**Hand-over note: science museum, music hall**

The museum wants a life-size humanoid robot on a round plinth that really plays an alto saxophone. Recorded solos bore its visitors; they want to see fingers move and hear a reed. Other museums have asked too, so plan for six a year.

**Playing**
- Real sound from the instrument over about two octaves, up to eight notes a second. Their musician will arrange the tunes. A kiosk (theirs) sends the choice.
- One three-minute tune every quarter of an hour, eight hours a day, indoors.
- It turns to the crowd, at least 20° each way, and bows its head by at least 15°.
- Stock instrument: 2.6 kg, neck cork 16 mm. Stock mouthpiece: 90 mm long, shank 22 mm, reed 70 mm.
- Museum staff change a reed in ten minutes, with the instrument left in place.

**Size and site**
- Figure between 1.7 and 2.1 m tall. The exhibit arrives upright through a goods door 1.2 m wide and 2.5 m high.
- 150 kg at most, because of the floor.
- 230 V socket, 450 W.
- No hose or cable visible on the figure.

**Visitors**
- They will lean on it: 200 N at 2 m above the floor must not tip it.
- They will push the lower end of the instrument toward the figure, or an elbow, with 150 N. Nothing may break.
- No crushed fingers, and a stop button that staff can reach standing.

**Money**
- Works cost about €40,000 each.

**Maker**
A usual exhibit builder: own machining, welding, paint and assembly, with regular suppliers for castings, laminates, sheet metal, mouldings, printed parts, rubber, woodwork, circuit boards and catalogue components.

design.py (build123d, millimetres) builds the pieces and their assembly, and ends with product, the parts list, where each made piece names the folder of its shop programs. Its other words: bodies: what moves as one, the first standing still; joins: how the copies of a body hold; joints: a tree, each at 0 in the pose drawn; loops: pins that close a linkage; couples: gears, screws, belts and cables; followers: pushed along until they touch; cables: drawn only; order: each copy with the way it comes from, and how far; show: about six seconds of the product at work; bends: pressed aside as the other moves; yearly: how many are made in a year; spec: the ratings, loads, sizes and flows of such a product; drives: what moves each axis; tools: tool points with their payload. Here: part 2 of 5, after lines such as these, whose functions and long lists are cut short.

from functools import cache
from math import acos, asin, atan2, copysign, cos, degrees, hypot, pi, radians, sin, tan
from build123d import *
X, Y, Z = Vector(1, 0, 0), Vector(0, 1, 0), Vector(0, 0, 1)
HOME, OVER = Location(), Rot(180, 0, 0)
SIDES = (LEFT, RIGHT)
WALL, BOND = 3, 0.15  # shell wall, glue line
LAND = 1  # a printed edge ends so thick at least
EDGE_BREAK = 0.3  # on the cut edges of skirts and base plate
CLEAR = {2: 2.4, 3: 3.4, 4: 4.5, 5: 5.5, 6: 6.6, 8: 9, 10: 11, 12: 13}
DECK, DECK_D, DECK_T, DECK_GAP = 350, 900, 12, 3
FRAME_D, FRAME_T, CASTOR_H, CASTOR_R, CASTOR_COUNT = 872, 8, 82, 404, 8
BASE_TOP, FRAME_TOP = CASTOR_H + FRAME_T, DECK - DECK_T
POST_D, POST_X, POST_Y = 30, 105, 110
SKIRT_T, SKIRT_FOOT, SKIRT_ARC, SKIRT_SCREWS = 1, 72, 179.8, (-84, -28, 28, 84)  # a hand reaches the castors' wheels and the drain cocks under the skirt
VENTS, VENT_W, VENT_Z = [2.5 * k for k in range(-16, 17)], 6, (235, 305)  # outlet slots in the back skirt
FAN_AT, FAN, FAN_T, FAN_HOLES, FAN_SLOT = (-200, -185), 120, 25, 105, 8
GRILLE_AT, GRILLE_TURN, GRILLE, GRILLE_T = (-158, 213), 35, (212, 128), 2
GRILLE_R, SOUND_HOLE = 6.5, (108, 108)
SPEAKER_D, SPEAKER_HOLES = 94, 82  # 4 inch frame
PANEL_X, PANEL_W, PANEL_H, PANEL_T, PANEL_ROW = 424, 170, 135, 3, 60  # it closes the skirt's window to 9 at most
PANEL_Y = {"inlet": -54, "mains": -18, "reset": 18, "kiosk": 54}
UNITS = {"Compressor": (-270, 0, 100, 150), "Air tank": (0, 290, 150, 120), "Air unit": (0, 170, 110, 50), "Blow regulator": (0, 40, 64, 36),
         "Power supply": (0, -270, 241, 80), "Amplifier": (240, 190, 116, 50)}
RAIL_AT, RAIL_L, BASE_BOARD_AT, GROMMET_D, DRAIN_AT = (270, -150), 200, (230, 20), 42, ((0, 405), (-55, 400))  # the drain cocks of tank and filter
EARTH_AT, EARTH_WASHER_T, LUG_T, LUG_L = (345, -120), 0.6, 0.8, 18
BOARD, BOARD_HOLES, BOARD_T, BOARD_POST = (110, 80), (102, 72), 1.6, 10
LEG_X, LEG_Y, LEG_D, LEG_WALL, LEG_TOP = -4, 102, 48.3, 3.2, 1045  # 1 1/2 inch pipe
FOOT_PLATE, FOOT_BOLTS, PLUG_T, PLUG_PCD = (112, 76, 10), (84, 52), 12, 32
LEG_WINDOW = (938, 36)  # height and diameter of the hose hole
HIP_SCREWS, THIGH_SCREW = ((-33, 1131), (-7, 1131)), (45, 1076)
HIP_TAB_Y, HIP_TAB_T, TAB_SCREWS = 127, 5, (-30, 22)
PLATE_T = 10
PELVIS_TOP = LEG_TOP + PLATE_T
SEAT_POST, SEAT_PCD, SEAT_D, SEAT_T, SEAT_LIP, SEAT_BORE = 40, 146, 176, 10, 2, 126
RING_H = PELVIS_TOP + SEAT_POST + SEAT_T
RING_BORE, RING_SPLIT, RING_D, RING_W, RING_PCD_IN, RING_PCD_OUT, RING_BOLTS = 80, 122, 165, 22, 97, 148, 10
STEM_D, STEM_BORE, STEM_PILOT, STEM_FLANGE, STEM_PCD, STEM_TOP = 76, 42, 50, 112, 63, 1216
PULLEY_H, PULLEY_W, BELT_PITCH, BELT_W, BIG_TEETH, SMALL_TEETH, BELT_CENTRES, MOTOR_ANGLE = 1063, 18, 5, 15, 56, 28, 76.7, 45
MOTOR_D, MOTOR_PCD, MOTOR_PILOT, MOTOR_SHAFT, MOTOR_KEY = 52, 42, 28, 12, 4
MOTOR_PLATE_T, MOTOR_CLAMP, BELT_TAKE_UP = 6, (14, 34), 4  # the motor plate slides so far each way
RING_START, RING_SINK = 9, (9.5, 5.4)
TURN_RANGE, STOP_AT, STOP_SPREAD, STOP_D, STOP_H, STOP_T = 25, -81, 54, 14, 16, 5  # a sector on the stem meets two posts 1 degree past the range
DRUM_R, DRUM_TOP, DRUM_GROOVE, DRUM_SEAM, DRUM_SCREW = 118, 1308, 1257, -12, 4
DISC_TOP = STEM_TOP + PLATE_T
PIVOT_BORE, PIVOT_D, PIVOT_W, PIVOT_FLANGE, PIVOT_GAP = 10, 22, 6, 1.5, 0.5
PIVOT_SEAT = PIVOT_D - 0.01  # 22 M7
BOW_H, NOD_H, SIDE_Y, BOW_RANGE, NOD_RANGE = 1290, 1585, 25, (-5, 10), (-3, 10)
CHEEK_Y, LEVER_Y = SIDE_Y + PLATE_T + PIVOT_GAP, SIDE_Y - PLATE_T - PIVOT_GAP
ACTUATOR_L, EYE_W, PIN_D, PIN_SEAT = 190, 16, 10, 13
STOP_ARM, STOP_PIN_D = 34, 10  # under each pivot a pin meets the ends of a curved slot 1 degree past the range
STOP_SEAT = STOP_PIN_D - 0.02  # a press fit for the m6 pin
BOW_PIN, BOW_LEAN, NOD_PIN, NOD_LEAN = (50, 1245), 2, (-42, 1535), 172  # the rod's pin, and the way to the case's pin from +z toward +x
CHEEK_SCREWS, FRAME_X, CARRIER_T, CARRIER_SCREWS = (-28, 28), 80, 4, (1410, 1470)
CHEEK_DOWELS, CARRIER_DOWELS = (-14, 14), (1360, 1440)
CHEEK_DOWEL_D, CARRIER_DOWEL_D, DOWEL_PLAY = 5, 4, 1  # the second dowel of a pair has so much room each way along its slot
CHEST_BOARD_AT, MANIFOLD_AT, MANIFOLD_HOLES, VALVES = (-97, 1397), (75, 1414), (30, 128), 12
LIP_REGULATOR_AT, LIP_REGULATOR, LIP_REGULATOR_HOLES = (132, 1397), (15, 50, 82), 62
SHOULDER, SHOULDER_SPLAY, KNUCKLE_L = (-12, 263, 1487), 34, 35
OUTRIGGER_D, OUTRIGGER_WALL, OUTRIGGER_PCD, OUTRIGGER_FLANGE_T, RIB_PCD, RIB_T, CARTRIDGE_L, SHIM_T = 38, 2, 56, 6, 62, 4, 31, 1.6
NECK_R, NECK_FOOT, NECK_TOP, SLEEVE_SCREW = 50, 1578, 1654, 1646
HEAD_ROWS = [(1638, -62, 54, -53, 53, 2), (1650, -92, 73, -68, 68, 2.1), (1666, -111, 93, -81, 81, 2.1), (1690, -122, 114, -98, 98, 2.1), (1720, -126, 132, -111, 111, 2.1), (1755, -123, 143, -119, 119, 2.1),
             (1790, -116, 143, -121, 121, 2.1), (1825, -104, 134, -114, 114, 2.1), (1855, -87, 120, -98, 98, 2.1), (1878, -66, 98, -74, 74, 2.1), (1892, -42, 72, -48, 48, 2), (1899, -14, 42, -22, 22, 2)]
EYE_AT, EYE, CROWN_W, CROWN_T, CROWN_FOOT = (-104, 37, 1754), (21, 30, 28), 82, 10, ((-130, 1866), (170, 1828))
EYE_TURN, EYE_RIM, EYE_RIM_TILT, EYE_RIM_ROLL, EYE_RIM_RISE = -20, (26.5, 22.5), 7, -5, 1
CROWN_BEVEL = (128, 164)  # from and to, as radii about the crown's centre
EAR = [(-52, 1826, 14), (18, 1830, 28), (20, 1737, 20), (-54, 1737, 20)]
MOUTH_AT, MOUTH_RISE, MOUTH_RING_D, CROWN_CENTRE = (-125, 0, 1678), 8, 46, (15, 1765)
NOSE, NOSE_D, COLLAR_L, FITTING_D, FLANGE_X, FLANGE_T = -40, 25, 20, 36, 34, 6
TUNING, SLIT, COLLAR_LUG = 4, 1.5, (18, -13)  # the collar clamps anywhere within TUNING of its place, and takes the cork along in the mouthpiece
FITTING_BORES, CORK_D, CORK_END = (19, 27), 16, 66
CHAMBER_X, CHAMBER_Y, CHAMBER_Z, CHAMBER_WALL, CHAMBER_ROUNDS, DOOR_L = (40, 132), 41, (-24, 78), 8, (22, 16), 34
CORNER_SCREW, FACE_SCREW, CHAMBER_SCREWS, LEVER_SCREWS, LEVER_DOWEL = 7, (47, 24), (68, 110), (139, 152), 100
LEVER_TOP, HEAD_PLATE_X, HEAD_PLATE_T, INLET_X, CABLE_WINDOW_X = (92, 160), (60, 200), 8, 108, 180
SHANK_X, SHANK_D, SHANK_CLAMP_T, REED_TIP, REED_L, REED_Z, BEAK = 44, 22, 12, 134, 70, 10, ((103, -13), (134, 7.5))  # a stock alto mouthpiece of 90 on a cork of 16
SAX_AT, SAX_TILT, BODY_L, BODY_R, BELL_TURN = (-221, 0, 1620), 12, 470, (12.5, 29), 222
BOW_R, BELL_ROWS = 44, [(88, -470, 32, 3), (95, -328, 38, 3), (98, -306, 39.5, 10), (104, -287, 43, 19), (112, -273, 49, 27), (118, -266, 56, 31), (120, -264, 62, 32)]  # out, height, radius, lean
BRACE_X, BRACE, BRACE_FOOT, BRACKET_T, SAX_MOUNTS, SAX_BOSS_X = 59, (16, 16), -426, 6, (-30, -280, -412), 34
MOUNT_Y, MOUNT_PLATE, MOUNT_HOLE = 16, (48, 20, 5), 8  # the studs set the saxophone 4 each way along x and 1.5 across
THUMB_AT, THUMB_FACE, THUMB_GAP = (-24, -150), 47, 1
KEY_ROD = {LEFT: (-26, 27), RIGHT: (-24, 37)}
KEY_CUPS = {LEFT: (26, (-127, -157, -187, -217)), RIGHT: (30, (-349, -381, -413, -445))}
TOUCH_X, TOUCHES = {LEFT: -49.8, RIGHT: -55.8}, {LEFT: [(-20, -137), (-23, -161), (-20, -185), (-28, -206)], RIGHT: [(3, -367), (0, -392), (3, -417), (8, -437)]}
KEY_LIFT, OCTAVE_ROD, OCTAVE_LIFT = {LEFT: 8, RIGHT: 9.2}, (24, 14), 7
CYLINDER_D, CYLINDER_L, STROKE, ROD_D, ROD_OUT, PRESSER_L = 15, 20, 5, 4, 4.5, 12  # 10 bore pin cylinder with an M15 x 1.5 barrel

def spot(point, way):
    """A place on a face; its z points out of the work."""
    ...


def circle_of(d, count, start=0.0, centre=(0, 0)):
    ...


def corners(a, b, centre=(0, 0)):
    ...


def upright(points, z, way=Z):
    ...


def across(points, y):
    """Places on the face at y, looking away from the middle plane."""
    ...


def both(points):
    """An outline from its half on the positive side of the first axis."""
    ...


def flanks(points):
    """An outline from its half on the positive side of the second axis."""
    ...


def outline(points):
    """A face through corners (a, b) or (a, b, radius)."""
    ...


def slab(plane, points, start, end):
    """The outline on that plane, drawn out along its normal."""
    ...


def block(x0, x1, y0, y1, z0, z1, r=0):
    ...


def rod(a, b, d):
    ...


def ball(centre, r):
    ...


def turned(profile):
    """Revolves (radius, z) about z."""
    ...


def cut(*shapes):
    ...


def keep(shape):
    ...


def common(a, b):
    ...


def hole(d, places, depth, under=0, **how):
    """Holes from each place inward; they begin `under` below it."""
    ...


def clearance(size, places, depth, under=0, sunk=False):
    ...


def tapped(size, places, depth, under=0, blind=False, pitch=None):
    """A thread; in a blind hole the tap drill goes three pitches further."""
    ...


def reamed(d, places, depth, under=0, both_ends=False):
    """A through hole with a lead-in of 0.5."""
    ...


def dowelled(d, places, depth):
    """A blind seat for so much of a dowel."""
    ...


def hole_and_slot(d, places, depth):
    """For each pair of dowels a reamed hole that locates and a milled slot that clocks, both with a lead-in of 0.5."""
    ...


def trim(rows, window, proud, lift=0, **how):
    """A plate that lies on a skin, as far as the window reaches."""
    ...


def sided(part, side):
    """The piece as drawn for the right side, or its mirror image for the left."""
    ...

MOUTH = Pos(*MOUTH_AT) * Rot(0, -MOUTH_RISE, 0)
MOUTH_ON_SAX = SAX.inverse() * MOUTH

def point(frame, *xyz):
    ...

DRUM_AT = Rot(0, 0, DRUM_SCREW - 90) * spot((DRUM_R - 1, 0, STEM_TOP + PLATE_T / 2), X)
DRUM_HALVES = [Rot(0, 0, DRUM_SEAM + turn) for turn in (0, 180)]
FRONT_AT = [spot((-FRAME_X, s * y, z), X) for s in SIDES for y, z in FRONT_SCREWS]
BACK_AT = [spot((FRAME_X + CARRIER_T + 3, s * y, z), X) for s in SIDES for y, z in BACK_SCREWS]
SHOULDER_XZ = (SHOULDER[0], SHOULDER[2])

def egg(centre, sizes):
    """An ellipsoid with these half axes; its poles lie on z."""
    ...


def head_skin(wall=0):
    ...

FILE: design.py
def make_crown():
    with BuildPart() as p:
        add(trim(HEAD_ROWS, slab(Plane.XZ, [*CROWN_FOOT, (170, 1930), (-130, 1930)], -CROWN_W / 2, CROWN_W / 2), CROWN_T))
        keep(Pos(CROWN_CENTRE[0], 0, CROWN_CENTRE[1]) * Solid.revolve(outline(flanks([(0, CROWN_W / 2 + 4), (CROWN_BEVEL[0], CROWN_W / 2 + 4), (CROWN_BEVEL[1], CROWN_W / 2 - 18)])), 360, Axis.Y))  # the bevelled sides end on a land
        cut(*[rod((-40 + 7 * i, 7 * j, 1860), (-40 + 7 * i, 7 * j, 1930), 3.5) for i in range(-3, 3) for j in range(-3, 4) if abs(j) + abs(i + 0.5) < 5])
    return p.part


def make_mouth_ring():
    with BuildPart() as p:
        add(trim(HEAD_ROWS, MOUTH * (rod((-30, 0, 0), (40, 0, 0), MOUTH_RING_D) - rod((-31, 0, 0), (41, 0, 0), FITTING_D + 1)), 3))
    return p.part


@cache
def ear():
    with BuildPart() as p:
        add(trim(HEAD_ROWS, slab(Plane.XZ, EAR, -150, -60), 3))
    return p.part


def make_ear(side):
    return sided(ear(), side)


@cache
def eye():
    place = Pos(*EYE_AT) * Rot(0, 0, EYE_TURN)
    with BuildPart() as p:
        add(place * egg((-LAND, 0, 0), EYE))
        with BuildSketch(place * Rot(0, EYE_RIM_TILT, 0) * Pos(0, 0, EYE_RIM_RISE) * Location(Plane.YZ)):
            Ellipse(*EYE_RIM, rotation=EYE_RIM_ROLL)
        extrude(amount=-2 * EYE[0], mode=Mode.INTERSECT)  # the dome ends on a land
        cut(head_skin(-BOND))
    return p.part


def make_eye(side):
    return sided(eye(), side)


# ---------------------------------------------------------------- the bought saxophone; tone holes, springs and linkages are left undrawn
def body_r(z):
    return BODY_R[0] - (BODY_R[1] - BODY_R[0]) * z / BODY_L


def horn(rows, wall=0):
    """A tube through (centre, way, radius)."""
    return Solid.make_loft([Wire.make_circle(r - wall, Plane(c, x_dir=Y, z_dir=way)) for c, way, r in rows])


def guarded_cup(centre, way, reach, d):
    """A low key: chimney, cup and the wire guard over it."""
    r = d / 2
    cup = Solid.revolve(Plane.XZ * outline([(0, reach - 16), (r - 3, reach - 16), (r - 3, reach + 2), (r, reach + 2), (r, reach + 7), (3, reach + 9), (3, reach + 14), (0, reach + 14)]), 360, Axis.Z)
    ring = Solid.revolve(Plane.XZ * outline([(r, reach + 12), (r + 4, reach + 12), (r + 4, reach + 15.5, 1.5), (r, reach + 15.5, 1.5)]), 360, Axis.Z)
    legs = [rod((x, y, reach + 3), (x * 1.1, y * 1.1, reach + 13.5), 2.6) for x, y in circle_of(d - 1, 4, 45)]
    return spot(centre, way) * cup.fuse(ring, block(-r - 1, r + 1, -2, 2, reach + 12.5, reach + 14.5), *legs)


def hinge_rod(x, y, top, foot, d):
    """A rod between two posts."""
    parts = [rod((x, y, top), (x, y, foot), d)]
    for z in (top, foot):
        root = Vector(x, y).normalized() * (body_r(z) - 3)
        parts += [rod((root.X, root.Y, z), (x, y, z), 3.6), rod((x, y, z - 2.5), (x, y, z + 2.5), 7)]
    return parts


def bell_section():
    """Bow and bell in their own plane, with the low keys and their guards; a ferrule joins each length to the next."""
    bell, r = [(Vector(x, 0, z), Vector(sin(radians(a)), 0, cos(radians(a))), r) for x, z, r, a in BELL_ROWS], BELL_ROWS[0][2]
    bow = lambda a: Vector(BOW_R - BOW_R * cos(radians(a)), 0, -BODY_L - BOW_R * sin(radians(a)))
    tube = lambda wall: Solid.revolve(Face(Wire.make_circle(r - wall, Plane((0, 0, -BODY_L), x_dir=-X))), 180, Axis((BOW_R, 0, -BODY_L), -Y))
    length, flare = (bell[1][0] - bell[0][0]).length, bell[1][2]
    cone = Location(Plane(bell[0][0], x_dir=Y, z_dir=bell[1][0] - bell[0][0])) * Solid.revolve(Plane.XZ * outline([(r - 3.5, -3), (r + 2.5, -3), (r + 2.5, 8), (r + 0.5, 8), (flare, length - 3), (flare + 1, length - 3), (flare + 1, length + 2),
                                                                                                                   (flare - 3, length + 2), (flare - 3, length - 3)]), 360, Axis.Z)
    cups = (((94, 0, -368), -Y, 38, 48), ((90, 0, -428), -Y, 35, 46), (bow(125), Vector(0.1, -1, -0.1), 34, 32), (bow(55), Vector(-0.2, -1, -0.2), 34, 32), (bow(45), Vector(-0.3, 1, -0.2), 34, 32))
    with BuildPart() as p:
        add([tube(0) - tube(1.5), cone, rod((22.5, 0, -365), (58.5, 0, -365), 8)])
        add([guarded_cup(Vector(centre), way, reach, d) for centre, way, reach, d in cups])
        add(horn(bell[1:]) - horn([(c + way * (0.05 * (k == len(bell) - 2) - 0.5 * (k == 0)), way, q) for k, (c, way, q) in enumerate(bell[1:])], 2))
    return p.part


def sax_saddle(z):
    """A curved plate that the instrument's supplier solders on, with a cross bar for two M5 studs"""
    band = Solid.make_cone(body_r(z - 12) + 1.5, body_r(z + 12) + 1.5, 24, Plane((0, 0, z - 12)))
    return [common(band, block(0.3 * body_r(z), 50, -50, 50, z - 13, z + 13)), block(0, SAX_BOSS_X - 1, -9, 9, z - 4, z + 4), block(SAX_BOSS_X - 9, SAX_BOSS_X, -MOUNT_Y - 5, MOUNT_Y + 5, z - 5, z + 5)]


def make_saxophone():
    keywork = []
    for s in SIDES:  # the two stacks: closed chimneys, posts and hinge rod
        (x, y), (d, cups) = KEY_ROD[s], KEY_CUPS[s]
        keywork += [rod((0, 0, z), (-body_r(z) - 3, 0, z), d - 4) for z in cups[:3]] + hinge_rod(x, y, cups[0] + 15.7, cups[-1] - 15.7, 3)
    keywork += hinge_rod(*OCTAVE_ROD, -49.3, THUMB_AT[1] - 10.7, 3)
    for x, y, top, foot in ((-14, 34, -45, -325), (-4, 38, -70, -316), (-36, -25, -245, -440), (8, -34, -235, -452), (-33, 16, -48, -106), (-22, -22, -33, -90)):  # rods of the side and low keys
        keywork += hinge_rod(x, y, top, foot, 4.5)
    for z, angle, d in ((-42, 190, 16), (-66, 180, 18), (-93, 185, 22), (-50, 270, 15), (-76, 280, 16), (-104, 290, 16), (-254, 178, 27), (-284, 180, 29), (-314, 184, 28), (-200, 60, 18), (-252, 55, 20),
                        *[(cups[3], 180, d) for d, cups in KEY_CUPS.values()]):  # closed keys; the last two are G sharp and E flat
        at = Rot(0, 0, angle) * spot((body_r(z), 0, z), X)
        keywork.append(at * Solid.revolve(Plane.XZ * outline([(0, -10), (d / 2 - 2, -10), (d / 2 - 2, 3), (d / 2, 3), (d / 2, 7), (2, 8.5), (2, 10), (0, 10)]), 360, Axis.Z))
    with BuildPart() as p:
        turned([(0, 0), (BODY_R[0] + 2, 0), (BODY_R[0] + 2, -20), (body_r(-20), -20), (body_r(8 - BODY_L), 8 - BODY_L), (BODY_R[1] + 5, 8 - BODY_L), (BODY_R[1] + 5, -BODY_L - 2), (0, -BODY_L - 2)])
        add(keywork + [part for z in SAX_MOUNTS for part in sax_saddle(z)])
        cut(Solid.make_cone(BODY_R[1] - 0.8, BODY_R[0] - 0.8, BODY_L + 3, Plane((0, 0, -BODY_L - 2.5))), rod((0, 0, 1), (0, 0, -16), 2 * BODY_R[0]))
        hole(5, SAX_STUD_AT, 8)
        add(Rot(0, 0, BELL_TURN) * bell_section())
    return p.part


def make_sax_neck():
    way = Plane(MOUTH_ON_SAX).x_dir
    mouth, radius, angle = MOUTH_ON_SAX.position, 40, radians(Z.get_angle(way))
    foot = mouth.Z - mouth.X * way.Z / way.X - radius * tan(angle / 2)
    bend = [(Vector(radius * (1 - cos(a)), 0, foot + radius * sin(a)), Vector(sin(a), 0, cos(a)), 11.5 - 2.5 * a / angle) for a in (angle * k / 5 for k in range(6))]
    end = bend[-1][0]
    with BuildPart() as p:
        turned([(0, -16), (BODY_R[0], -16), (BODY_R[0], 0), (BODY_R[0] + 2, 0), (BODY_R[0] + 2, 4), (12, 5), (12, foot + 1), (0, foot + 1)])
        add([horn(bend), rod(end - way, mouth + way * (NOSE - 2 * TUNING), 18.4), rod(end, mouth + way * CORK_END, CORK_D)])  # it ends in the cork
        spine = [Vector(-19, 0, 6), *[c + Vector(-w.Z, 0, w.X) * (r + 6) for c, w, r in bend[::2]], end + Vector(-way.Z, 0, way.X) * 14 + way * 8]
        add([rod(a, b, 4) for a, b in zip(spine, spine[1:])] + [ball(c, 3) for c in spine])  # upper octave key
        add([rod(spine[2], bend[2][0], 5), rod(spine[-1], end + way * 8, 5), rod(spine[0], (0, 0, 6), 3.5), rod((-10, 0, 10), (-40, 0, 10), 5), rod((-34, 0, 10), (-42, 0, 10), 9)])
        cut(horn(bend, 1), rod((0, 0, -17), (0, 0, foot + 1.5), 20), rod(end - way * 1.5, mouth + way * (CORK_END + 1), 13))
    return p.part


def make_key(side, k):
    """A hinge tube with its padded cup, drawn open, and the pearl that the finger presses."""
    (x, y), (d, cups), tip = KEY_ROD[side], KEY_CUPS[side], Vector(TOUCH_X[side], *TOUCHES[side][k])
    z, seat = cups[k], -body_r(cups[k]) - 3
    lifted = Pos(x, y) * Rot(0, 0, -KEY_LIFT[side]) * Pos(-x, -y)
    back = point(lifted, seat - 3, 0, z)
    with BuildPart() as p:
        add([rod((x, y, z - 13), (x, y, z + 13), 6), lifted * rod((seat, 0, z), (seat - 4, 0, z), d), rod((x, y, z), point(lifted, seat - 4, d / 2 - 2, z), 4)])
        add([rod(back, (tip.X + 4.5, tip.Y, z), 4), rod((tip.X + 4, tip.Y, z + copysign(2, z - tip.Z)), (tip.X + 4, tip.Y, tip.Z), 3), rod(tip, tip + X * 3.5, 16)])
        cut(rod((x, y, z - 14), (x, y, z + 14), 3.1))
    return p.part


def make_spatula(side):
    """The little finger's lever; the supplier lengthens its plate to lie under the fourth finger."""
    (x, y), z, face, (u, v) = KEY_ROD[side], KEY_CUPS[side][1][3], TOUCH_X[side], TOUCHES[side][3]
    with BuildPart() as p:
        add([rod((x, y, z - 13), (x, y, z + 13), 6), slab(Plane.YZ, [(a, b, 5) for a, b in ((u - 13, v - 7), (u + 13, v - 7), (u + 13, v + 7), (u - 13, v + 7))], face, face + 2.5)])
        add(slab(Plane.XY, [(x, y + 2), (face + 1, y - 2, 5), (face + 1, u), (face + 5, u), (face + 5, y - 5.5, 2), (x, y - 2)], v - 5, v - 1))
        cut(rod((x, y, z - 14), (x, y, z + 14), 3.1))
    return p.part


def make_octave_key():
    (x, y), face = OCTAVE_ROD, THUMB_FACE - 3 - PRESSER_L - THUMB_GAP
    with BuildPart() as p:
        add([rod((x, y, THUMB_AT[1] - 8), (x, y, -52), 6), block(face - 3, face, THUMB_AT[0] - 7, y, THUMB_AT[1] - 6, THUMB_AT[1] + 6), rod((x, y - 1, THUMB_AT[1]), (face - 1, y - 4, THUMB_AT[1]), 4)])
        add([rod((x, y, -58), (2, 18, -58), 3), rod((2, body_r(-58) + 0.2, -58), (2, 19.5, -58), 10)])
        cut(rod((x, y, -200), (x, y, 0), 3.1))
    return p.part


def beak(x):
    """The height of the beak's slope."""
    (a, low), (b, high) = BEAK
    return low + (high - low) * (x - a) / (b - a)


def make_mouthpiece():
    """Alto mouthpiece, reed upward: round shank, flat table, a reed of 70 and a ligature with two thumb screws."""
    x, tip, heel, z = SHANK_X, REED_TIP, REED_TIP - REED_L, REED_Z
    with BuildPart() as p:
        add(Solid.revolve(outline([(x, CORK_D / 2), (x, SHANK_D / 2), (x + 13, SHANK_D / 2), (x + 17, 14), (tip - 31, 13), (tip, 13), (tip, 0), (tip - 30, 0), (tip - 30, 7), (x + 32, 7), (x + 32, CORK_D / 2)]), 360, Axis.X))
        cut(block(heel - 1, tip + 1, -20, 20, z, 20), slab(Plane.XZ, [(tip - 33, beak(tip - 33)), (tip + 1, beak(tip + 1)), (tip + 1, -20), (tip - 33, -20)], -20, 20))
        cut(slab(Plane.XZ, [(tip - 36, -2), (tip - 12, z - 3.5), (tip + 1, z - 1.4), (tip + 1, z + 1), (tip - 36, z + 1)], -5.5, 5.5))  # window and tip opening
        add(slab(Plane.XZ, [(heel, z), (tip, z), (tip, z + 0.3), (tip - 34, z + 3), (heel, z + 3)], -7.5, 7.5))  # reed
        add([rod((heel + 6, 0, 0), (heel + 26, 0, 0), 29.6) - rod((heel, 0, 0), (heel + 30, 0, 0), 22), block(heel + 6, heel + 26, -8, 8, z + 1, z + 5)])  # ligature
        for at in (heel + 10, heel + 22):
            add([block(at - 3, at + 3, -5, 5, z + 4, z + 11), rod((at, -9, z + 8), (at, 13, z + 8), 3), rod((at, 12, z + 8), (at, 16, z + 8), 8)])
    return p.part


# ---------------------------------------------------------------- standard parts
def hexagon(flats, z0, z1):
    return slab(Plane.XY, circle_of(flats / cos(pi / 6), 6), z0, z1)


def make_screw(kind, d, length):
    """ISO 4762 "cap", ISO 7380 "button", ISO 10642 "sunk", ISO 4026 "set" or a "wood" screw."""
    r, key = d / 2, {3: 2.5, 4: 3, 5: 4, 6: 5, 8: 6, 10: 8}[d]
    head_r = {"cap": {3: 5.5, 4: 7, 5: 8.5, 6: 10, 8: 13, 10: 16}[d] / 2, "button": 0.95 * d, "sunk": 1.12 * d, "wood": d, "set": r}[kind]
    top = {"cap": d, "button": 0.55 * d}.get(kind, 0)
    head = {"cap": [(r, 0), (head_r, 0), (head_r, 0.9 * d), (head_r - 0.1 * d, d)], "button": [(r, 0), (head_r, 0), (head_r, 0.1 * d), (0.7 * d, 0.38 * d), (0.4 * d, top)], "set": [(r, 0)]}.get(kind, [(r, r - head_r), (head_r, 0)])
    tip = [(0.15, -length), (r, 1.2 * d - length)] if kind == "wood" else [(r - 0.4, -length), (r, 0.4 - length)]
    with BuildPart() as p:
        turned([(0, -length), *tip, *head, (0, top)])
        cut(hexagon(key * {"cap": 1, "set": 0.65}.get(kind, 0.8), top - 0.45 * d, top + 1))
    return p.part


def make_shoulder_screw(length):
    """ISO 7379, 10 shoulder with an M8 end."""
    with BuildPart() as p:
        turned([(0, -length - 13), (3.5, -length - 13), (4, -length - 12.5), (4, -length), (4.99, -length), (4.99, 0), (8, 0), (8, 6.5), (7.5, 7), (0, 7)])
        cut(hexagon(5, 3, 8))
    return p.part


def make_ring(bore, d, length, start=0):
    with BuildPart() as p:
        turned([(bore / 2, start), (d / 2, start), (d / 2, start + length), (bore / 2, start + length)])
    return p.part


def make_nut(d, flats, high):
    with BuildPart() as p:
        add(hexagon(flats, 0, high))
        hole(d, [Pos(0, 0, high)], high)
    return p.part


def make_lock_nut(d, flats, high, collar):
    """ISO 7040, with its nylon ring."""
    with BuildPart() as p:
        add([hexagon(flats, 0, high), rod((0, 0, high), (0, 0, high + collar), flats - 1)])
        hole(d, [Pos(0, 0, high + collar)], high + collar)
    return p.part


def make_flange_nut():
    """DIN 6923 M5."""
    with BuildPart() as p:
        add([hexagon(8, 0, 5), rod((0, 0, 0), (0, 0, 1), 11.8)])
        hole(5, [Pos(0, 0, 5)], 5)
    return p.part


def make_e_clip(groove, d, t):
    with BuildPart() as p:
        add(make_ring(groove, d, t))
        cut(block(0, d, -0.41 * groove, 0.41 * groove, -1, 2))
    return p.part


def make_bearing_outer():
    """F6900; the flange stands on z = 0."""
    with BuildPart() as p:
        turned([(7, -0.5), (8, -1.5), (7, -2.5), (7, PIVOT_FLANGE - PIVOT_W), (PIVOT_D / 2, PIVOT_FLANGE - PIVOT_W), (PIVOT_D / 2, 0), (12.5, 0), (12.5, PIVOT_FLANGE), (9.5, PIVOT_FLANGE), (9.5, PIVOT_FLANGE - 0.4), (7, PIVOT_FLANGE - 0.4)])
    return p.part


def make_bearing_inner():
    with BuildPart() as p:
        turned([(PIVOT_BORE / 2, PIVOT_FLANGE - PIVOT_W), (6.97, PIVOT_FLANGE - PIVOT_W), (6.97, -2.5), (7.97, -1.5), (6.97, -0.5), (6.97, PIVOT_FLANGE), (PIVOT_BORE / 2, PIVOT_FLANGE)])
    return p.part


def make_earth_lug():
    with BuildPart() as p:
        add([make_ring(5.3, 10, LUG_T), block(4, LUG_L, -2, 2, 0, LUG_T), rod((LUG_L - 8, 0, 2.4), (LUG_L, 0, 2.4), 4.4)])
    return p.part


def make_board_post():
    with BuildPart() as p:
        add([hexagon(5.5, 0, BOARD_POST), rod((0, 0, -4), (0, 0, 0), 3)])
        hole(3, [Pos(0, 0, BOARD_POST)], 6)
    return p.part


def make_board():
    with BuildPart() as p:
        with BuildSketch():
            RectangleRounded(*BOARD, 3)
            with Locations(*corners(*BOARD_HOLES)):
                Circle(1.6, mode=Mode.SUBTRACT)
        extrude(amount=BOARD_T)
    return p.part


# ---------------------------------------------------------------- plinth
POSTS = corners(2 * POST_X, 2 * POST_Y)
POST_FOOT_AT, POST_TOP_AT = upright(POSTS, CASTOR_H, -Z), upright(POSTS, FRAME_TOP)
CASTORS = circle_of(2 * CASTOR_R, CASTOR_COUNT, 180 / CASTOR_COUNT)
DRAINS = upright(DRAIN_AT, CASTOR_H, -Z)
FAN_SCREW_AT = upright(corners(FAN_HOLES, FAN_HOLES, FAN_AT), BASE_TOP + FAN_T)
UNIT_AT = {name: upright(corners(a, b, (x, y)), BASE_TOP + 3) for name, (x, y, a, b) in UNITS.items()}
RAIL_SCREW_AT = upright([(RAIL_AT[0], RAIL_AT[1] + s * (RAIL_L / 2 - 8)) for s in SIDES], BASE_TOP + 1)
SKIRT_R = FRAME_D / 2 + 0.05
SKIRT_LEVELS = (BASE_TOP - FRAME_T / 2, FRAME_TOP - FRAME_T / 2)
SKIRT_AT = {z: [Rot(0, 0, half + a) * spot((SKIRT_R + SKIRT_T, 0, z), X) for half in (0, 180) for a in SKIRT_SCREWS] for z in SKIRT_LEVELS}
SKIRT_EARTH_AT = SKIRT_AT[SKIRT_LEVELS[0]][::len(SKIRT_SCREWS)]  # a serrated washer under one screw earths each half
SKIRT_OPENINGS = [(-9.5, 9.5, BASE_TOP + PANEL_ROW - 20, BASE_TOP + PANEL_ROW + 20), *[(a - degrees(VENT_W / FRAME_D), a + degrees(VENT_W / FRAME_D), *VENT_Z) for a in VENTS]]  # angles and heights of the window and the vents
FOOT_BOLT_AT = [p for s in SIDES for p in upright(corners(*FOOT_BOLTS, (LEG_X, s * LEG_Y)), FRAME_TOP + FOOT_PLATE[2])]
DECK_SCREW_AT = upright(circle_of(FRAME_D - 36, 8, 22.5), FRAME_TOP - FRAME_T, -Z)
GRILLES = [Pos(GRILLE_AT[0], s * GRILLE_AT[1]) * Rot(0, 0, s * GRILLE_TURN) for s in SIDES]
SPEAKER_AT = [g * p for g in GRILLES for p in upright(corners(SPEAKER_HOLES, SPEAKER_HOLES), FRAME_TOP + 2)]
PANEL_AT = {name: spot((PANEL_X + PANEL_T, y, BASE_TOP + PANEL_ROW), X) for name, y in PANEL_Y.items()}
BASE_BOARD = Pos(*BASE_BOARD_AT, BASE_TOP + BOARD_POST)
BOARD_SCREW_AT = upright(corners(*BOARD_HOLES), BOARD_T)


def make_base_plate():
    threads = {3: [BASE_BOARD * q for q in BOARD_SCREW_AT], 4: [q for places in (*UNIT_AT.values(), RAIL_SCREW_AT, FAN_SCREW_AT) for q in places], 5: upright([EARTH_AT], BASE_TOP)}
    with BuildPart() as p:
        with BuildSketch(Plane.XY.offset(CASTOR_H)):
            Circle(FRAME_D / 2)
            for x in range(-48, 49, 2 * FAN_SLOT):  # the fan draws air in here
                with Locations((FAN_AT[0] + x, FAN_AT[1])):
                    SlotOverall(2 * round(((FAN / 2) ** 2 - x ** 2) ** 0.5) - FAN_SLOT, FAN_SLOT, rotation=90, mode=Mode.SUBTRACT)
        extrude(amount=FRAME_T)
        chamfer(p.faces().filter_by(Axis.Z).edges(), EDGE_BREAK)
        clearance(12, upright(CASTORS, BASE_TOP), FRAME_T)
        clearance(8, POST_FOOT_AT, FRAME_T)
        for size, places in threads.items():
            points = [(q.position.X, q.position.Y) for q in places]
            tapped(size, upright(points, BASE_TOP), FRAME_T)
            hole(size - 1, upright(points, CASTOR_H, -Z), 1, countersink=size + 2 * EDGE_BREAK)  # a hand reaches the underside
        tapped(4, SKIRT_AT[SKIRT_LEVELS[0]], 10, SKIRT_T + 0.05, blind=True)
        tapped(14, DRAINS, FRAME_T, pitch=1.5)
    return p.part


def make_top_plate():
    with BuildPart() as p:
        with BuildSketch(Plane.XY.offset(FRAME_TOP - FRAME_T)):
            Circle(FRAME_D / 2)
            add(outline(flanks([(150, 150, 20), (268, 288, 20), (385, 110, 200)])), mode=Mode.SUBTRACT)
            add(outline([(-155, 95, 20), (-335, 190, 20), (-398, 0, 200), (-335, -190, 20), (-155, -95, 20)]), mode=Mode.SUBTRACT)
            for s in SIDES:
                add(outline([(-55, s * 165, 15), (110, s * 165, 20), (232, s * 318, 20), (90, s * 390, 150), (-110, s * 380, 20), (-55, s * 270, 30)]), mode=Mode.SUBTRACT)
            with Locations(*GRILLES):
                Circle(SPEAKER_D / 2, mode=Mode.SUBTRACT)
            with Locations(*[(LEG_X, s * LEG_Y) for s in SIDES]):
                Circle(GROMMET_D / 2, mode=Mode.SUBTRACT)
        extrude(amount=FRAME_T)
        clearance(10, FOOT_BOLT_AT, FRAME_T, FOOT_PLATE[2])
        clearance(8, POST_TOP_AT, FRAME_T, sunk=True)
        tapped(4, SPEAKER_AT, FRAME_T, 2)
        hole(CLEAR[4], DECK_SCREW_AT, FRAME_T, countersink=8.2)
        tapped(4, SKIRT_AT[SKIRT_LEVELS[1]], 10, SKIRT_T + 0.05, blind=True)
    return p.part


def make_frame_post():
    length = FRAME_TOP - FRAME_T - BASE_TOP
    with BuildPart() as p:
        Cylinder(POST_D / 2, length, align=(Align.CENTER, Align.CENTER, Align.MIN))
        tapped(8, [OVER, Pos(0, 0, length)], 20, blind=True)
    return p.part


def make_panel():
    with BuildPart() as p:
        extrude(Plane.YZ.offset(PANEL_X) * outline(both([(PANEL_W / 2, BASE_TOP), (PANEL_W / 2, BASE_TOP + PANEL_H, 8)])), amount=PANEL_T)
        hole(22.4, list(PANEL_AT.values()), PANEL_T)
    return p.part

def make_skirt(window):
    with BuildPart() as p:
        revolve(Rot(0, 0, -SKIRT_ARC / 2) * (Plane.XZ * outline([(SKIRT_R, SKIRT_FOOT), (SKIRT_R + SKIRT_T, SKIRT_FOOT), (SKIRT_R + SKIRT_T, FRAME_TOP - 0.5), (SKIRT_R, FRAME_TOP - 0.5)])), Axis.Z, SKIRT_ARC)
        if window:
            cut(*[Solid.revolve(Rot(0, 0, a) * (Plane.XZ * outline([(400, low), (450, low), (450, high), (400, high)])), b - a, Axis.Z) for a, b, low, high in SKIRT_OPENINGS])
        chamfer(p.faces().filter_by(GeomType.CYLINDER).edges(), EDGE_BREAK)
        clearance(4, [q for z in SKIRT_LEVELS for q in SKIRT_AT[z][:len(SKIRT_SCREWS)]], 3, -1)
    return p.part


def deck_openings():
    """Depth and outline of each grille's recess and of the sound hole under it."""
    return [(depth, g * Pos(0, 0, DECK) * outline([(x, y, r) for x, y in flanks([(-a / 2, b / 2), (a / 2, b / 2)])]))
            for g in GRILLES for depth, a, b, r in ((DECK_T, *SOUND_HOLE, 8), (GRILLE_T, GRILLE[0] + 0.6, GRILLE[1] + 0.6, GRILLE_R + 0.3))]


def make_deck(way):
    """The front (-1) or back (1) half, notched round the foot plates."""
    with BuildPart() as p:
        with BuildSketch(Plane.XY.offset(FRAME_TOP)):
            Circle(DECK_D / 2)
            with Locations((way * (DECK_D + DECK_GAP) / 2, 0)):
                Rectangle(DECK_D, DECK_D + 2, mode=Mode.INTERSECT)
            with Locations(*[(LEG_X, s * LEG_Y) for s in SIDES]):
                RectangleRounded(FOOT_PLATE[0] + 3, FOOT_PLATE[1] + 3, 8, mode=Mode.SUBTRACT)
        extrude(amount=DECK_T)
        if way < 0:
            for depth, face in deck_openings():
                extrude(face, amount=depth, dir=-Z, mode=Mode.SUBTRACT)
        hole(2.8, [q for q in DECK_SCREW_AT if q.position.X * way > 0], 8.5, FRAME_T, exact=True)
    return p.part


def make_grille():
    with BuildPart() as p:
        with BuildSketch():
            RectangleRounded(*GRILLE, GRILLE_R)
            with GridLocations(52, 6, 2, 17):
                SlotOverall(46, 2, mode=Mode.SUBTRACT)
        extrude(amount=GRILLE_T)
    return p.part


def make_castor():
    with BuildPart() as p:
        turned([(0, 0), (25, 0), (25, 10), (8, 12), (8, 28), (24, 28), (24, 40), (30, 44), (30, CASTOR_H), (6, CASTOR_H), (6, CASTOR_H + 22), (0, CASTOR_H + 22)])
        add([rod((-42, -12, 28), (-42, 12, 28), 50), block(-50, 0, -17, 17, 30, 70, 6)])
    return p.part


def make_speaker():
    with BuildPart() as p:
        add(block(-51, 51, -51, 51, 0, 2, 9))
        turned([(0, -50), (35, -50), (35, -28), (46, -6), (46, 0), (0, 0)])
        cut(Solid.make_cone(12, 44, 20, Plane((0, 0, -17.5))))
        clearance(4, upright(corners(SPEAKER_HOLES, SPEAKER_HOLES), 2), 2)
    return p.part


def make_unit(name):
    """A bought unit on its foot flange."""
    a, b = UNITS[name][2:]
    bodies = {"Compressor": [block(-36, 36, -60, 60, 3, 40), rod((0, -85, 70), (0, 85, 70), 84), block(-35, 35, 25, 80, 90, 150, 8), rod((0, 52, 150), (0, 52, 162), 12)],
              "Air tank": [block(-60, 60, -30, 30, 3, 24), rod((-95, 0, 60), (95, 0, 60), 100), ball((-95, 0, 60), 49), ball((95, 0, 60), 49), rod((-60, 0, 100), (-60, 0, 122), 12), rod((60, 0, 100), (60, 0, 122), 12),
                           rod((0, 20, 14), (0, 62, 14), 11)],
              "Air unit": [block(-45, 45, -4, 4, 3, 80), rod((-25, 0, 14), (-25, 0, 80), 36), block(-45, 45, -20, 20, 78, 118, 4), rod((-25, 0, 118), (-25, 0, 150), 28)],
              "Blow regulator": [block(-25, 25, -25, 25, 3, 90, 4), rod((0, 0, 90), (0, 0, 104), 16)],
              "Power supply": [block(-112.5, 112.5, -62, 62, 3, 38, 2)], "Amplifier": [block(-50, 50, -32, 32, 3, 33, 3)]}[name]
    with BuildPart() as p:
        add([block(-a / 2 - 7, a / 2 + 7, -b / 2 - 7, b / 2 + 7, 0, 3, 4), *bodies])
        clearance(4, upright(corners(a, b), 3), 3)
    return p.part


def make_fan():
    with BuildPart() as p:
        add(block(-FAN / 2, FAN / 2, -FAN / 2, FAN / 2, 0, FAN_T, 6))
        cut(make_ring(42, FAN - 4, FAN_T) - block(-FAN, FAN, -3, 3, FAN_T - 4, FAN_T) - block(-3, 3, -FAN, FAN, FAN_T - 4, FAN_T))
        clearance(4, upright(corners(FAN_HOLES, FAN_HOLES), FAN_T), FAN_T)
    return p.part


def make_drain_cock():
    """Its shoulder bears on z = 0, and its barb stands inside the plinth."""
    with BuildPart() as p:
        turned([(0, -20), (2.2, -20), (2.2, -9), (7, -9), (7, 0), (9.5, 0), (9.5, 26), (4, 26), (4, 34), (0, 34)])
        add([rod((0, 0, 15), (16, 0, 15), 8), block(14, 18, -13, 13, 11, 19)])
    return p.part


def make_grommet():
    """Its flange lies on z = 0."""
    r = GROMMET_D / 2 + 0.2
    with BuildPart() as p:
        turned([(r - 3, -7.5), (r - 0.7, -7.5), (r, -6.5), (r, 0), (r + 2.3, 0), (r + 2.3, 2), (r - 3, 2, 1.9)])
    return p.part


def make_din_rail():
    """EN 60715, 35 x 7.5."""
    with BuildPart() as p:
        extrude(Plane.XZ * outline(both([(13.5, 0), (13.5, 6.5), (17.5, 6.5), (17.5, 7.5), (12.5, 7.5), (12.5, 1)])), amount=RAIL_L / 2, both=True)
        clearance(4, upright([(0, s * (RAIL_L / 2 - 8)) for s in SIDES], 1), 1)
    return p.part


def make_rail_unit(width):
    with BuildPart() as p:
        extrude(Plane.XZ * outline(both([(17.5, 7.5), (17.5, 6.5), (16, 6.5), (16, 3), (42, 3), (42, 52), (22, 52), (22, 74)])), amount=width / 2, both=True)
    return p.part


def make_panel_part(head_d, head_h):
    """A switch or socket with an M22 x 1 barrel."""
    with BuildPart() as p:
        turned([(0, -36), (10, -36), (10, -12), (11, -12), (11, 0), (14, 0), (14, 3), (10, 3), (10, head_h - 8), (head_d / 2, head_h - 8), (head_d / 2, head_h, 3), (0, head_h)])
    return p.part


# ---------------------------------------------------------------- legs and waist turn
PLUG_AT = upright(circle_of(PLUG_PCD, 4, 45), PELVIS_TOP)
TAB_AT = [p for s in SIDES for p in across([(x, LEG_TOP + PLATE_T / 2) for x in TAB_SCREWS], s * HIP_TAB_Y)]
SEAT_AT = upright(circle_of(SEAT_PCD, 4), RING_H)
RING_OUT_AT = upright(circle_of(RING_PCD_OUT, RING_BOLTS, RING_START), RING_H + RING_W)
RING_IN_AT = upright(circle_of(RING_PCD_IN, RING_BOLTS, RING_START), RING_H + RING_W + PLATE_T)
STOP_POST_AT = [upright(circle_of(RING_PCD_OUT, 1, STOP_AT + s * STOP_SPREAD), RING_H + RING_W)[0] for s in SIDES]
SECTOR_AT = [upright(circle_of(RING_PCD_IN, 1, s * 180 / RING_BOLTS), RING_H + RING_W + PLATE_T + STOP_T)[0] for s in SIDES]
SECTOR = Rot(0, 0, STOP_AT)
PULLEY_AT = upright(circle_of(STEM_PCD, 4, 45), PULLEY_H, -Z)
DISC_AT = upright(circle_of(STEM_PCD, 6), DISC_TOP)
MOTOR_XY = circle_of(2 * BELT_CENTRES, 1, MOTOR_ANGLE)[0]
MOTOR = Pos(*MOTOR_XY) * Rot(0, 0, MOTOR_ANGLE)  # x points away from the stem
MOTOR_AT, MOTOR_CLAMP_AT = (upright(points, PELVIS_TOP + MOTOR_PLATE_T) for points in (circle_of(MOTOR_PCD, 4, 45), flanks([MOTOR_CLAMP])))
HOME_XY = circle_of(STEM_PCD, 1, -45)[0]
KEY_TOP, HOME_TIP = MOTOR_SHAFT / 2 + 1.5, PULLEY_H - 4  # the home switch looks at a screw head 1.25 above it
PULLEY_SET_AT = spot((KEY_TOP + 6, 0, PULLEY_H + PULLEY_W + 5), X)


def make_foot_plate():
    with BuildPart() as p:
        with BuildSketch():
            RectangleRounded(*FOOT_PLATE[:2], 8)
            Circle(19, mode=Mode.SUBTRACT)
        extrude(amount=FOOT_PLATE[2])
        clearance(10, upright(corners(*FOOT_BOLTS), FOOT_PLATE[2]), FOOT_PLATE[2])
    return p.part


def make_leg_tube():
    height, d = LEG_WINDOW
    with BuildPart() as p:
        add(make_ring(LEG_D - 2 * LEG_WALL, LEG_D, LEG_TOP - PLUG_T + DECK_T - FOOT_PLATE[2], FOOT_PLATE[2] - DECK_T))
        hole(d, across([(0, height)], -LEG_D / 2), 18, exact=True)
    return p.part


def make_leg_plug():
    r, spigot, low = LEG_D / 2 - 0.15, LEG_D / 2 - LEG_WALL - 0.3, LEG_TOP - PLUG_T
    with BuildPart() as p:
        turned([(0, low - 12), (spigot - 1, low - 12), (spigot, low - 11), (spigot, low), (r, low), (r, LEG_TOP - 1), (r - 1, LEG_TOP), (0, LEG_TOP)])
        tapped(6, PLUG_AT, 12, PLATE_T, blind=True)
    return p.part


def make_pelvis_plate():
    edge = HIP_TAB_Y - HIP_TAB_T
    with BuildPart() as p:
        with BuildSketch(Plane.XY.offset(LEG_TOP)):
            add(outline(flanks([(-88, 50, 20), (-50, edge, 5), (60, edge, 5), (102, 66, 20)])))
            Circle(GROMMET_D / 2, mode=Mode.SUBTRACT)
            with Locations(MOTOR):
                SlotCenterToCenter(2 * BELT_TAKE_UP, MOTOR_D + 1, mode=Mode.SUBTRACT)
        extrude(amount=PLATE_T)
        clearance(6, [Pos(LEG_X, s * LEG_Y) * q for s in SIDES for q in PLUG_AT], PLATE_T)
        tapped(6, [MOTOR * q for q in MOTOR_CLAMP_AT], PLATE_T, MOTOR_PLATE_T)
        tapped(6, SEAT_AT, PLATE_T, SEAT_T + SEAT_POST)
        tapped(8, upright([HOME_XY], PELVIS_TOP), PLATE_T, pitch=1)
        tapped(5, TAB_AT, 8, HIP_TAB_T, blind=True)
    return p.part


def make_motor_plate():
    with BuildPart() as p:
        with BuildSketch(Plane.XY.offset(PELVIS_TOP)):
            add(outline(flanks([(-27, 26, 8), (2, 42, 4), (25, 42, 6), (30, 20, 8)])))
            Circle(MOTOR_PILOT / 2 + 0.15, mode=Mode.SUBTRACT)
            with Locations(*flanks([MOTOR_CLAMP])):
                SlotCenterToCenter(2 * BELT_TAKE_UP, CLEAR[6], mode=Mode.SUBTRACT)
        extrude(amount=MOTOR_PLATE_T)
        clearance(5, MOTOR_AT, MOTOR_PLATE_T, sunk=True)
    return p.part


def make_stop_sector():
    flank = [point(Rot(0, 0, STOP_SPREAD - TURN_RANGE - 1), r, -STOP_D / 2, 0) for r in (62, 82)]
    with BuildPart() as p:
        add(slab(Plane.XY.offset(RING_H + RING_W + PLATE_T), flanks([(STEM_D / 2 + 2, 22, 3), *[(q.X, q.Y, 2) for q in flank]]), 0, STOP_T))
        clearance(5, SECTOR_AT, STOP_T)
    return p.part


def make_stop_post():
    """Its spigot stands in a counterbore of the ring."""
    r, spigot, bore = STOP_D / 2, RING_SINK[0] / 2 - 0.1, CLEAR[5] / 2
    with BuildPart() as p:
        turned([(bore, -5), (spigot - 0.5, -5), (spigot, -4.5), (spigot, 0), (r, 0), (r, STOP_H - 0.5), (r - 0.5, STOP_H), (bore, STOP_H)])
    return p.part


def make_hip_tab():
    with BuildPart() as p:
        extrude(Plane.XZ.offset(-HIP_TAB_T / 2) * outline([(-42, LEG_TOP - 3, 4), (-22, LEG_TOP - 3), (-18, LEG_TOP + 1), (10, LEG_TOP + 1), (14, LEG_TOP - 3), (55, LEG_TOP - 3, 4), (55, 1086, 6), (2, 1138, 4), (-42, 1138, 4)]), amount=HIP_TAB_T)
        clearance(5, across([(x, LEG_TOP + PLATE_T / 2) for x in TAB_SCREWS], HIP_TAB_T / 2), HIP_TAB_T)
        tapped(4, across([*HIP_SCREWS, THIGH_SCREW], HIP_TAB_T / 2), HIP_TAB_T)
    return p.part


def make_spacer(bore, d, length):
    return make_ring(bore, d, length)


def make_ring_seat():
    low, r = RING_H - SEAT_T, RING_D / 2 + 0.02
    with BuildPart() as p:
        turned([(SEAT_BORE / 2, low), (SEAT_D / 2 - 0.5, low), (SEAT_D / 2, low + 0.5), (SEAT_D / 2, RING_H + SEAT_LIP), (r + 0.5, RING_H + SEAT_LIP), (r, RING_H + SEAT_LIP - 0.5), (r, RING_H), (SEAT_BORE / 2, RING_H)])
        clearance(6, SEAT_AT, SEAT_T, sunk=True)
        tapped(5, RING_OUT_AT, SEAT_T, RING_W)
    return p.part


def make_ring_outer():
    with BuildPart() as p:
        r, low, top = RING_SPLIT / 2 + 0.05, RING_H, RING_H + RING_W
        turned([(r, low), (RING_D / 2 - 1, low), (RING_D / 2, low + 1), (RING_D / 2, top - 1), (RING_D / 2 - 1, top), (r, top), (r, top - 6), (r + 5, top - RING_W / 2), (r, low + 6)])
        clearance(5, RING_OUT_AT, RING_W)
        hole(RING_SINK[0], RING_OUT_AT, RING_SINK[1])
    return p.part


def make_ring_inner():
    with BuildPart() as p:
        r, low, top = RING_SPLIT / 2, RING_H, RING_H + RING_W
        turned([(RING_BORE / 2, low), (r, low), (r, low + 6), (r + 5, top - RING_W / 2), (r, top - 6), (r, top), (RING_BORE / 2 + 1, top), (RING_BORE / 2, top - 1)])
        hole(5, RING_IN_AT, RING_W, PLATE_T)
    return p.part


def make_stem():
    low, seat, bore, pilot, fit = PULLEY_H + PULLEY_W, RING_H + RING_W, STEM_BORE / 2, STEM_PILOT / 2 - 0.03, RING_BORE / 2 - 0.01
    with BuildPart() as p:
        turned([(bore, low - 3), (pilot - 0.5, low - 3), (pilot, low - 2.5), (pilot, low), (fit - 1, low), (fit, low + 1), (fit, seat), (STEM_FLANGE / 2, seat), (STEM_FLANGE / 2, seat + PLATE_T), (STEM_D / 2, seat + PLATE_T, 1),
                (STEM_D / 2, STEM_TOP), (pilot, STEM_TOP), (pilot, STEM_TOP + 2.5), (pilot - 0.5, STEM_TOP + 3), (bore, STEM_TOP + 3)])
        clearance(5, RING_IN_AT, PLATE_T)
        tapped(5, PULLEY_AT, 13, PULLEY_W, blind=True)
        tapped(6, DISC_AT, 17, PLATE_T, blind=True)
    return p.part


def pulley_r(teeth):
    return teeth * BELT_PITCH / (2 * pi) - 0.57


def pulley(teeth):
    """The toothed rim of an HTD 5M pulley."""
    with BuildSketch(Plane.XY.offset(PULLEY_H)) as rim:
        Circle(pulley_r(teeth))
        with PolarLocations(pulley_r(teeth) - 0.6, teeth):
            Circle(1.55, mode=Mode.SUBTRACT)
    return rim.sketch


def make_big_pulley():
    with BuildPart() as p:
        extrude(pulley(BIG_TEETH), amount=PULLEY_W)
        hole(STEM_PILOT, [Pos(0, 0, PULLEY_H + PULLEY_W)], PULLEY_W)
        clearance(5, PULLEY_AT, PULLEY_W)
    return p.part


def make_small_pulley():
    with BuildPart() as p:
        extrude(pulley(SMALL_TEETH), amount=PULLEY_W)
        add([rod((0, 0, z), (0, 0, z + 1), 50) for z in (PULLEY_H, PULLEY_H + PULLEY_W - 1)] + [rod((0, 0, PULLEY_H + PULLEY_W), (0, 0, PULLEY_H + PULLEY_W + 10), 28)])
        hole(MOTOR_SHAFT, [Pos(0, 0, PULLEY_H + 40)], 41)
        cut(block(0, KEY_TOP + 0.3, -MOTOR_KEY / 2, MOTOR_KEY / 2, PULLEY_H - 1, PULLEY_H + 40))
        hole(4, [PULLEY_SET_AT], 8, -2)
    return p.part


def make_belt():
    def loop(more):
        a, b = pulley_r(BIG_TEETH) + more, pulley_r(SMALL_TEETH) + more
        lean = asin((a - b) / BELT_CENTRES)
        u, v = (a * sin(lean), a * cos(lean)), (BELT_CENTRES + b * sin(lean), b * cos(lean))
        return Wire([Edge.make_three_point_arc(u, (-a, 0), (u[0], -u[1])), Edge.make_line((u[0], -u[1]), (v[0], -v[1])), Edge.make_three_point_arc((v[0], -v[1]), (BELT_CENTRES + b, 0), v), Edge.make_line(v, u)])
    with BuildPart() as p:
        extrude(Pos(0, 0, PULLEY_H + (PULLEY_W - BELT_W) / 2) * Face(loop(1.75), [loop(0.02)]), amount=BELT_W, dir=Z)
    return p.part


def make_turn_motor():
    r, top = MOTOR_SHAFT / 2 + 0.03, PELVIS_TOP
    with BuildPart() as p:
        turned([(0, top - 150), (20, top - 150), (20, top - 135), (24, top - 135), (24, top - 62), (MOTOR_D / 2, top - 62), (MOTOR_D / 2, top), (MOTOR_PILOT / 2, top), (MOTOR_PILOT / 2, top + 3), (r, top + 3), (r, top - 10), (r + 2, top - 10), (r + 2, top - 15), (0, top - 15)])
        hole(5, MOTOR_AT, 12, MOTOR_PLATE_T)
    return p.part


def make_turn_motor_shaft():
    r, top = MOTOR_SHAFT / 2, PULLEY_H + PULLEY_W + 10
    with BuildPart() as p:
        turned([(0, PELVIS_TOP - 14.9), (r + 1.9, PELVIS_TOP - 14.9), (r + 1.9, PELVIS_TOP - 10.1), (r, PELVIS_TOP - 10.1), (r, top - 0.5), (r - 0.5, top), (0, top)])
        add(block(0, KEY_TOP, -MOTOR_KEY / 2, MOTOR_KEY / 2, top - 22, top - 2))  # key, DIN 6885
    return p.part


def make_dowel(d, length):
    with BuildPart() as p:
        turned([(0, 0), (d / 2 - 0.4, 0), (d / 2, 0.4), (d / 2, length - 0.4), (d / 2 - 0.4, length), (0, length)])
    return p.part


# ---------------------------------------------------------------- bow, chest frame and nod
CHEEK_AT = upright([(x, s * (CHEEK_Y + PLATE_T / 2)) for s in SIDES for x in CHEEK_SCREWS], STEM_TOP, -Z)
CHEEK_DOWEL_AT = upright([(x, s * (CHEEK_Y + PLATE_T / 2)) for s in SIDES for x in CHEEK_DOWELS], DISC_TOP)
CARRIER_DOWEL_AT = [spot((-FRAME_X, s * (SIDE_Y + PLATE_T / 2), z), X) for s in SIDES for z in CARRIER_DOWELS]
ACTUATOR = {"bow": Pos(BOW_PIN[0], 0, BOW_PIN[1]) * Rot(0, BOW_LEAN, 0), "nod": Pos(NOD_PIN[0], 0, NOD_PIN[1]) * Rot(0, NOD_LEAN, 0)}
CASE_PIN = {k: (point(f, 0, 0, ACTUATOR_L).X, point(f, 0, 0, ACTUATOR_L).Z) for k, f in ACTUATOR.items()}
CARRIER_AT = {way: [spot((way * (FRAME_X + CARRIER_T), s * (SIDE_Y + PLATE_T / 2), z), X * way) for s in SIDES for z in CARRIER_SCREWS] for way in (-1, 1)}
MANIFOLD_SCREW_AT = [spot((3 - FRAME_X, y, z), X) for y, z in corners(*MANIFOLD_HOLES, MANIFOLD_AT)]
LIP_REGULATOR_PLACE = Location(Plane((-FRAME_X, *LIP_REGULATOR_AT), x_dir=Y, z_dir=X))
LIP_REGULATOR_SCREW_AT = upright([(0, s * LIP_REGULATOR_HOLES / 2) for s in SIDES], 3)
CHEST_BOARD = Location(Plane((BOARD_POST - FRAME_X, *CHEST_BOARD_AT), x_dir=Y, z_dir=X))
OUTRIGGER = {s: Location(Plane((SHOULDER[0], 0, SHOULDER[2]), x_dir=-Z, z_dir=Y * s)) for s in SIDES}  # z outward, x down
CLOCKED = {s: OUTRIGGER[s] * Rot(0, 0, 25 * s) for s in SIDES}  # the cartridge screws face down and forward
FLANGE_TOP, CARTRIDGE_TOP = SIDE_Y + PLATE_T + OUTRIGGER_FLANGE_T, SHOULDER[1] - SHIM_T - PIVOT_FLANGE
OUTRIGGER_AT = upright(circle_of(OUTRIGGER_PCD, 4, 45), FLANGE_TOP)
CARTRIDGE_AT = [Rot(0, 0, a) * spot((OUTRIGGER_D / 2, 0, CARTRIDGE_TOP - 12), X) for a in (-20, 20)]
LEVER_AT, LEVER_DOWEL_AT = (upright([(x, s * (LEVER_Y + PLATE_T / 2)) for s in SIDES for x in xs], CHAMBER_Z[0]) for xs in (LEVER_SCREWS, [LEVER_DOWEL]))
FLAT = Plane.XZ.offset(-PLATE_T / 2)  # upright plates are drawn about y = 0


def stop_slot(height, travel):
    """The way of the fixed stop pin in the plate that turns."""
    with BuildSketch(FLAT) as sketch:
        SlotArc(Edge.make_circle(STOP_ARM, Plane((0, height)), 269 - travel[1], 271 - travel[0]), STOP_PIN_D + 0.4)
    return sketch.sketch


def make_yoke_disc():
    with BuildPart() as p:
        add(make_ring(STEM_PILOT + 0.2, 2 * (DRUM_R - WALL) - 0.4, PLATE_T, STEM_TOP))
        clearance(6, DISC_AT + CHEEK_AT, PLATE_T)
        hole_and_slot(CHEEK_DOWEL_D, CHEEK_DOWEL_AT, PLATE_T)
        tapped(4, [half * DRUM_AT for half in DRUM_HALVES], 9, 2.2, blind=True)
    return p.part


def make_yoke_cheek():
    with BuildPart() as p:
        extrude(FLAT * outline([(-40, DISC_TOP), (64, DISC_TOP), (64, 1256, 10), (16, BOW_H + 20, 20), (-20, BOW_H + 20, 18), (-40, 1250, 20)]), amount=PLATE_T)
        reamed(PIVOT_SEAT, across([(0, BOW_H)], PLATE_T / 2), PLATE_T, both_ends=True)
        reamed(PIN_SEAT, across([BOW_PIN], PLATE_T / 2), PLATE_T, both_ends=True)
        reamed(STOP_SEAT, across([(0, BOW_H - STOP_ARM)], PLATE_T / 2), PLATE_T, both_ends=True)
        dowelled(CHEEK_DOWEL_D, upright([(x, 0) for x in CHEEK_DOWELS], DISC_TOP, -Z), 10)
        tapped(6, upright([(x, 0) for x in CHEEK_SCREWS], DISC_TOP, -Z), 17, blind=True)
    return p.part


def make_side_plate():
    x, face = FRAME_X, PLATE_T / 2
    with BuildPart() as p:
        extrude(FLAT * outline([(-20, BOW_H - STOP_ARM - 13, 12), (18, BOW_H - STOP_ARM - 13, 12), (20, BOW_H - 10, 30), (36, 1340, 30), (x, 1395, 6), (x, 1492, 6), (22, 1524, 20), (18, NOD_H + 18, 17), (-18, NOD_H + 18, 17), (-18, 1519, 4),
                                (-46, 1515, 8), (-x, 1490, 6), (-x, 1340, 4), (-24, 1329, 10)]), amount=PLATE_T)
        extrude(FLAT * outline([(-58, 1364, 12), (24, 1364, 12), (36, 1444, 12), (-58, 1444, 12)]), amount=PLATE_T, mode=Mode.SUBTRACT)
        extrude(stop_slot(BOW_H, BOW_RANGE), amount=PLATE_T, dir=-Y, mode=Mode.SUBTRACT)
        tapped(8, across([(0, BOW_H)], face), PLATE_T)
        reamed(PIVOT_SEAT, across([(0, NOD_H)], face), PLATE_T, both_ends=True)
        reamed(PIN_SEAT, across(CASE_PIN.values(), face), PLATE_T, both_ends=True)
        reamed(STOP_SEAT, across([(0, NOD_H - STOP_ARM)], face), PLATE_T, both_ends=True)
        dowelled(CARRIER_DOWEL_D, [spot((-x, 0, z), -X) for z in CARRIER_DOWELS], 12 - CARRIER_T)
        tapped(5, across(circle_of(OUTRIGGER_PCD, 4, 45, SHOULDER_XZ), face), PLATE_T)
        tapped(4, [spot((way * x, 0, z), X * way) for way in (-1, 1) for z in CARRIER_SCREWS], 9, blind=True)
    return p.part


def make_front_carrier():
    with BuildPart() as p:
        extrude(Plane.YZ.offset(-FRAME_X) * outline(both([(121, 1339, 4), (155, 1355, 4), (155, 1442, 4), (100, 1486, 4)])), amount=-CARRIER_T)
        clearance(4, CARRIER_AT[-1] + FRONT_AT, CARRIER_T)
        hole_and_slot(CARRIER_DOWEL_D, CARRIER_DOWEL_AT, CARRIER_T)
        tapped(3, MANIFOLD_SCREW_AT + [LIP_REGULATOR_PLACE * q for q in LIP_REGULATOR_SCREW_AT], CARRIER_T, 3)
        tapped(3, [CHEST_BOARD * q for q in BOARD_SCREW_AT], CARRIER_T, BOARD_T + BOARD_POST)
    return p.part


def make_rear_carrier():
    with BuildPart() as p:
        with BuildSketch(Plane.YZ.offset(FRAME_X)):
            add(outline(both([(85, 1400, 6), (85, 1480, 6)])))
            add(outline(both([(60, 1420, 6), (60, 1460, 6)])), mode=Mode.SUBTRACT)
        extrude(amount=CARRIER_T)
        clearance(4, CARRIER_AT[1], CARRIER_T)
        tapped(4, BACK_AT, CARRIER_T, 3)
    return p.part


def make_head_lever():
    tops = [point(MOUTH, x, 0, CHAMBER_Z[0] - HEAD_PLATE_T) for x in LEVER_TOP]
    with BuildPart() as p:
        extrude(FLAT * outline([*[(q.X, q.Z) for q in tops], (tops[1].X, 1640, 20), (20, 1572, 15), (15, 1540, 10), (-42, 1518, 10), (-56, 1534, 11), (-25, 1587, 30)]), amount=PLATE_T)
        extrude(stop_slot(NOD_H, NOD_RANGE), amount=PLATE_T, dir=-Y, mode=Mode.SUBTRACT)
        tapped(8, across([(0, NOD_H)], PLATE_T / 2), PLATE_T)
        reamed(PIN_SEAT, across([NOD_PIN], PLATE_T / 2), PLATE_T, both_ends=True)
        dowelled(5, [MOUTH * Pos(LEVER_DOWEL, 0, CHAMBER_Z[0] - HEAD_PLATE_T)], 20 - HEAD_PLATE_T)
        tapped(4, across([(0, SLEEVE_SCREW)], PLATE_T / 2), PLATE_T)
        tapped(5, [MOUTH * q for q in upright([(x, 0) for x in LEVER_SCREWS], CHAMBER_Z[0])], 14, HEAD_PLATE_T, blind=True)
    return p.part


def make_pin(d, grip, groove, clip_t):
    """A headed pin with a groove for a DIN 6799 clip; the head bears on z = 0."""
    r, head, end = d / 2 - 0.025, 0.7 * d + 0.7, -grip - 0.1 - clip_t - 0.1
    with BuildPart() as p:
        turned([(0, 2), (head - 0.4, 2), (head, 1.6), (head, 0), (r, 0), (r, -grip - 0.1), (groove / 2, -grip - 0.1), (groove / 2, end), (r, end), (r, end - 1.5), (r - 0.5, end - 2), (0, end - 2)])
    return p.part
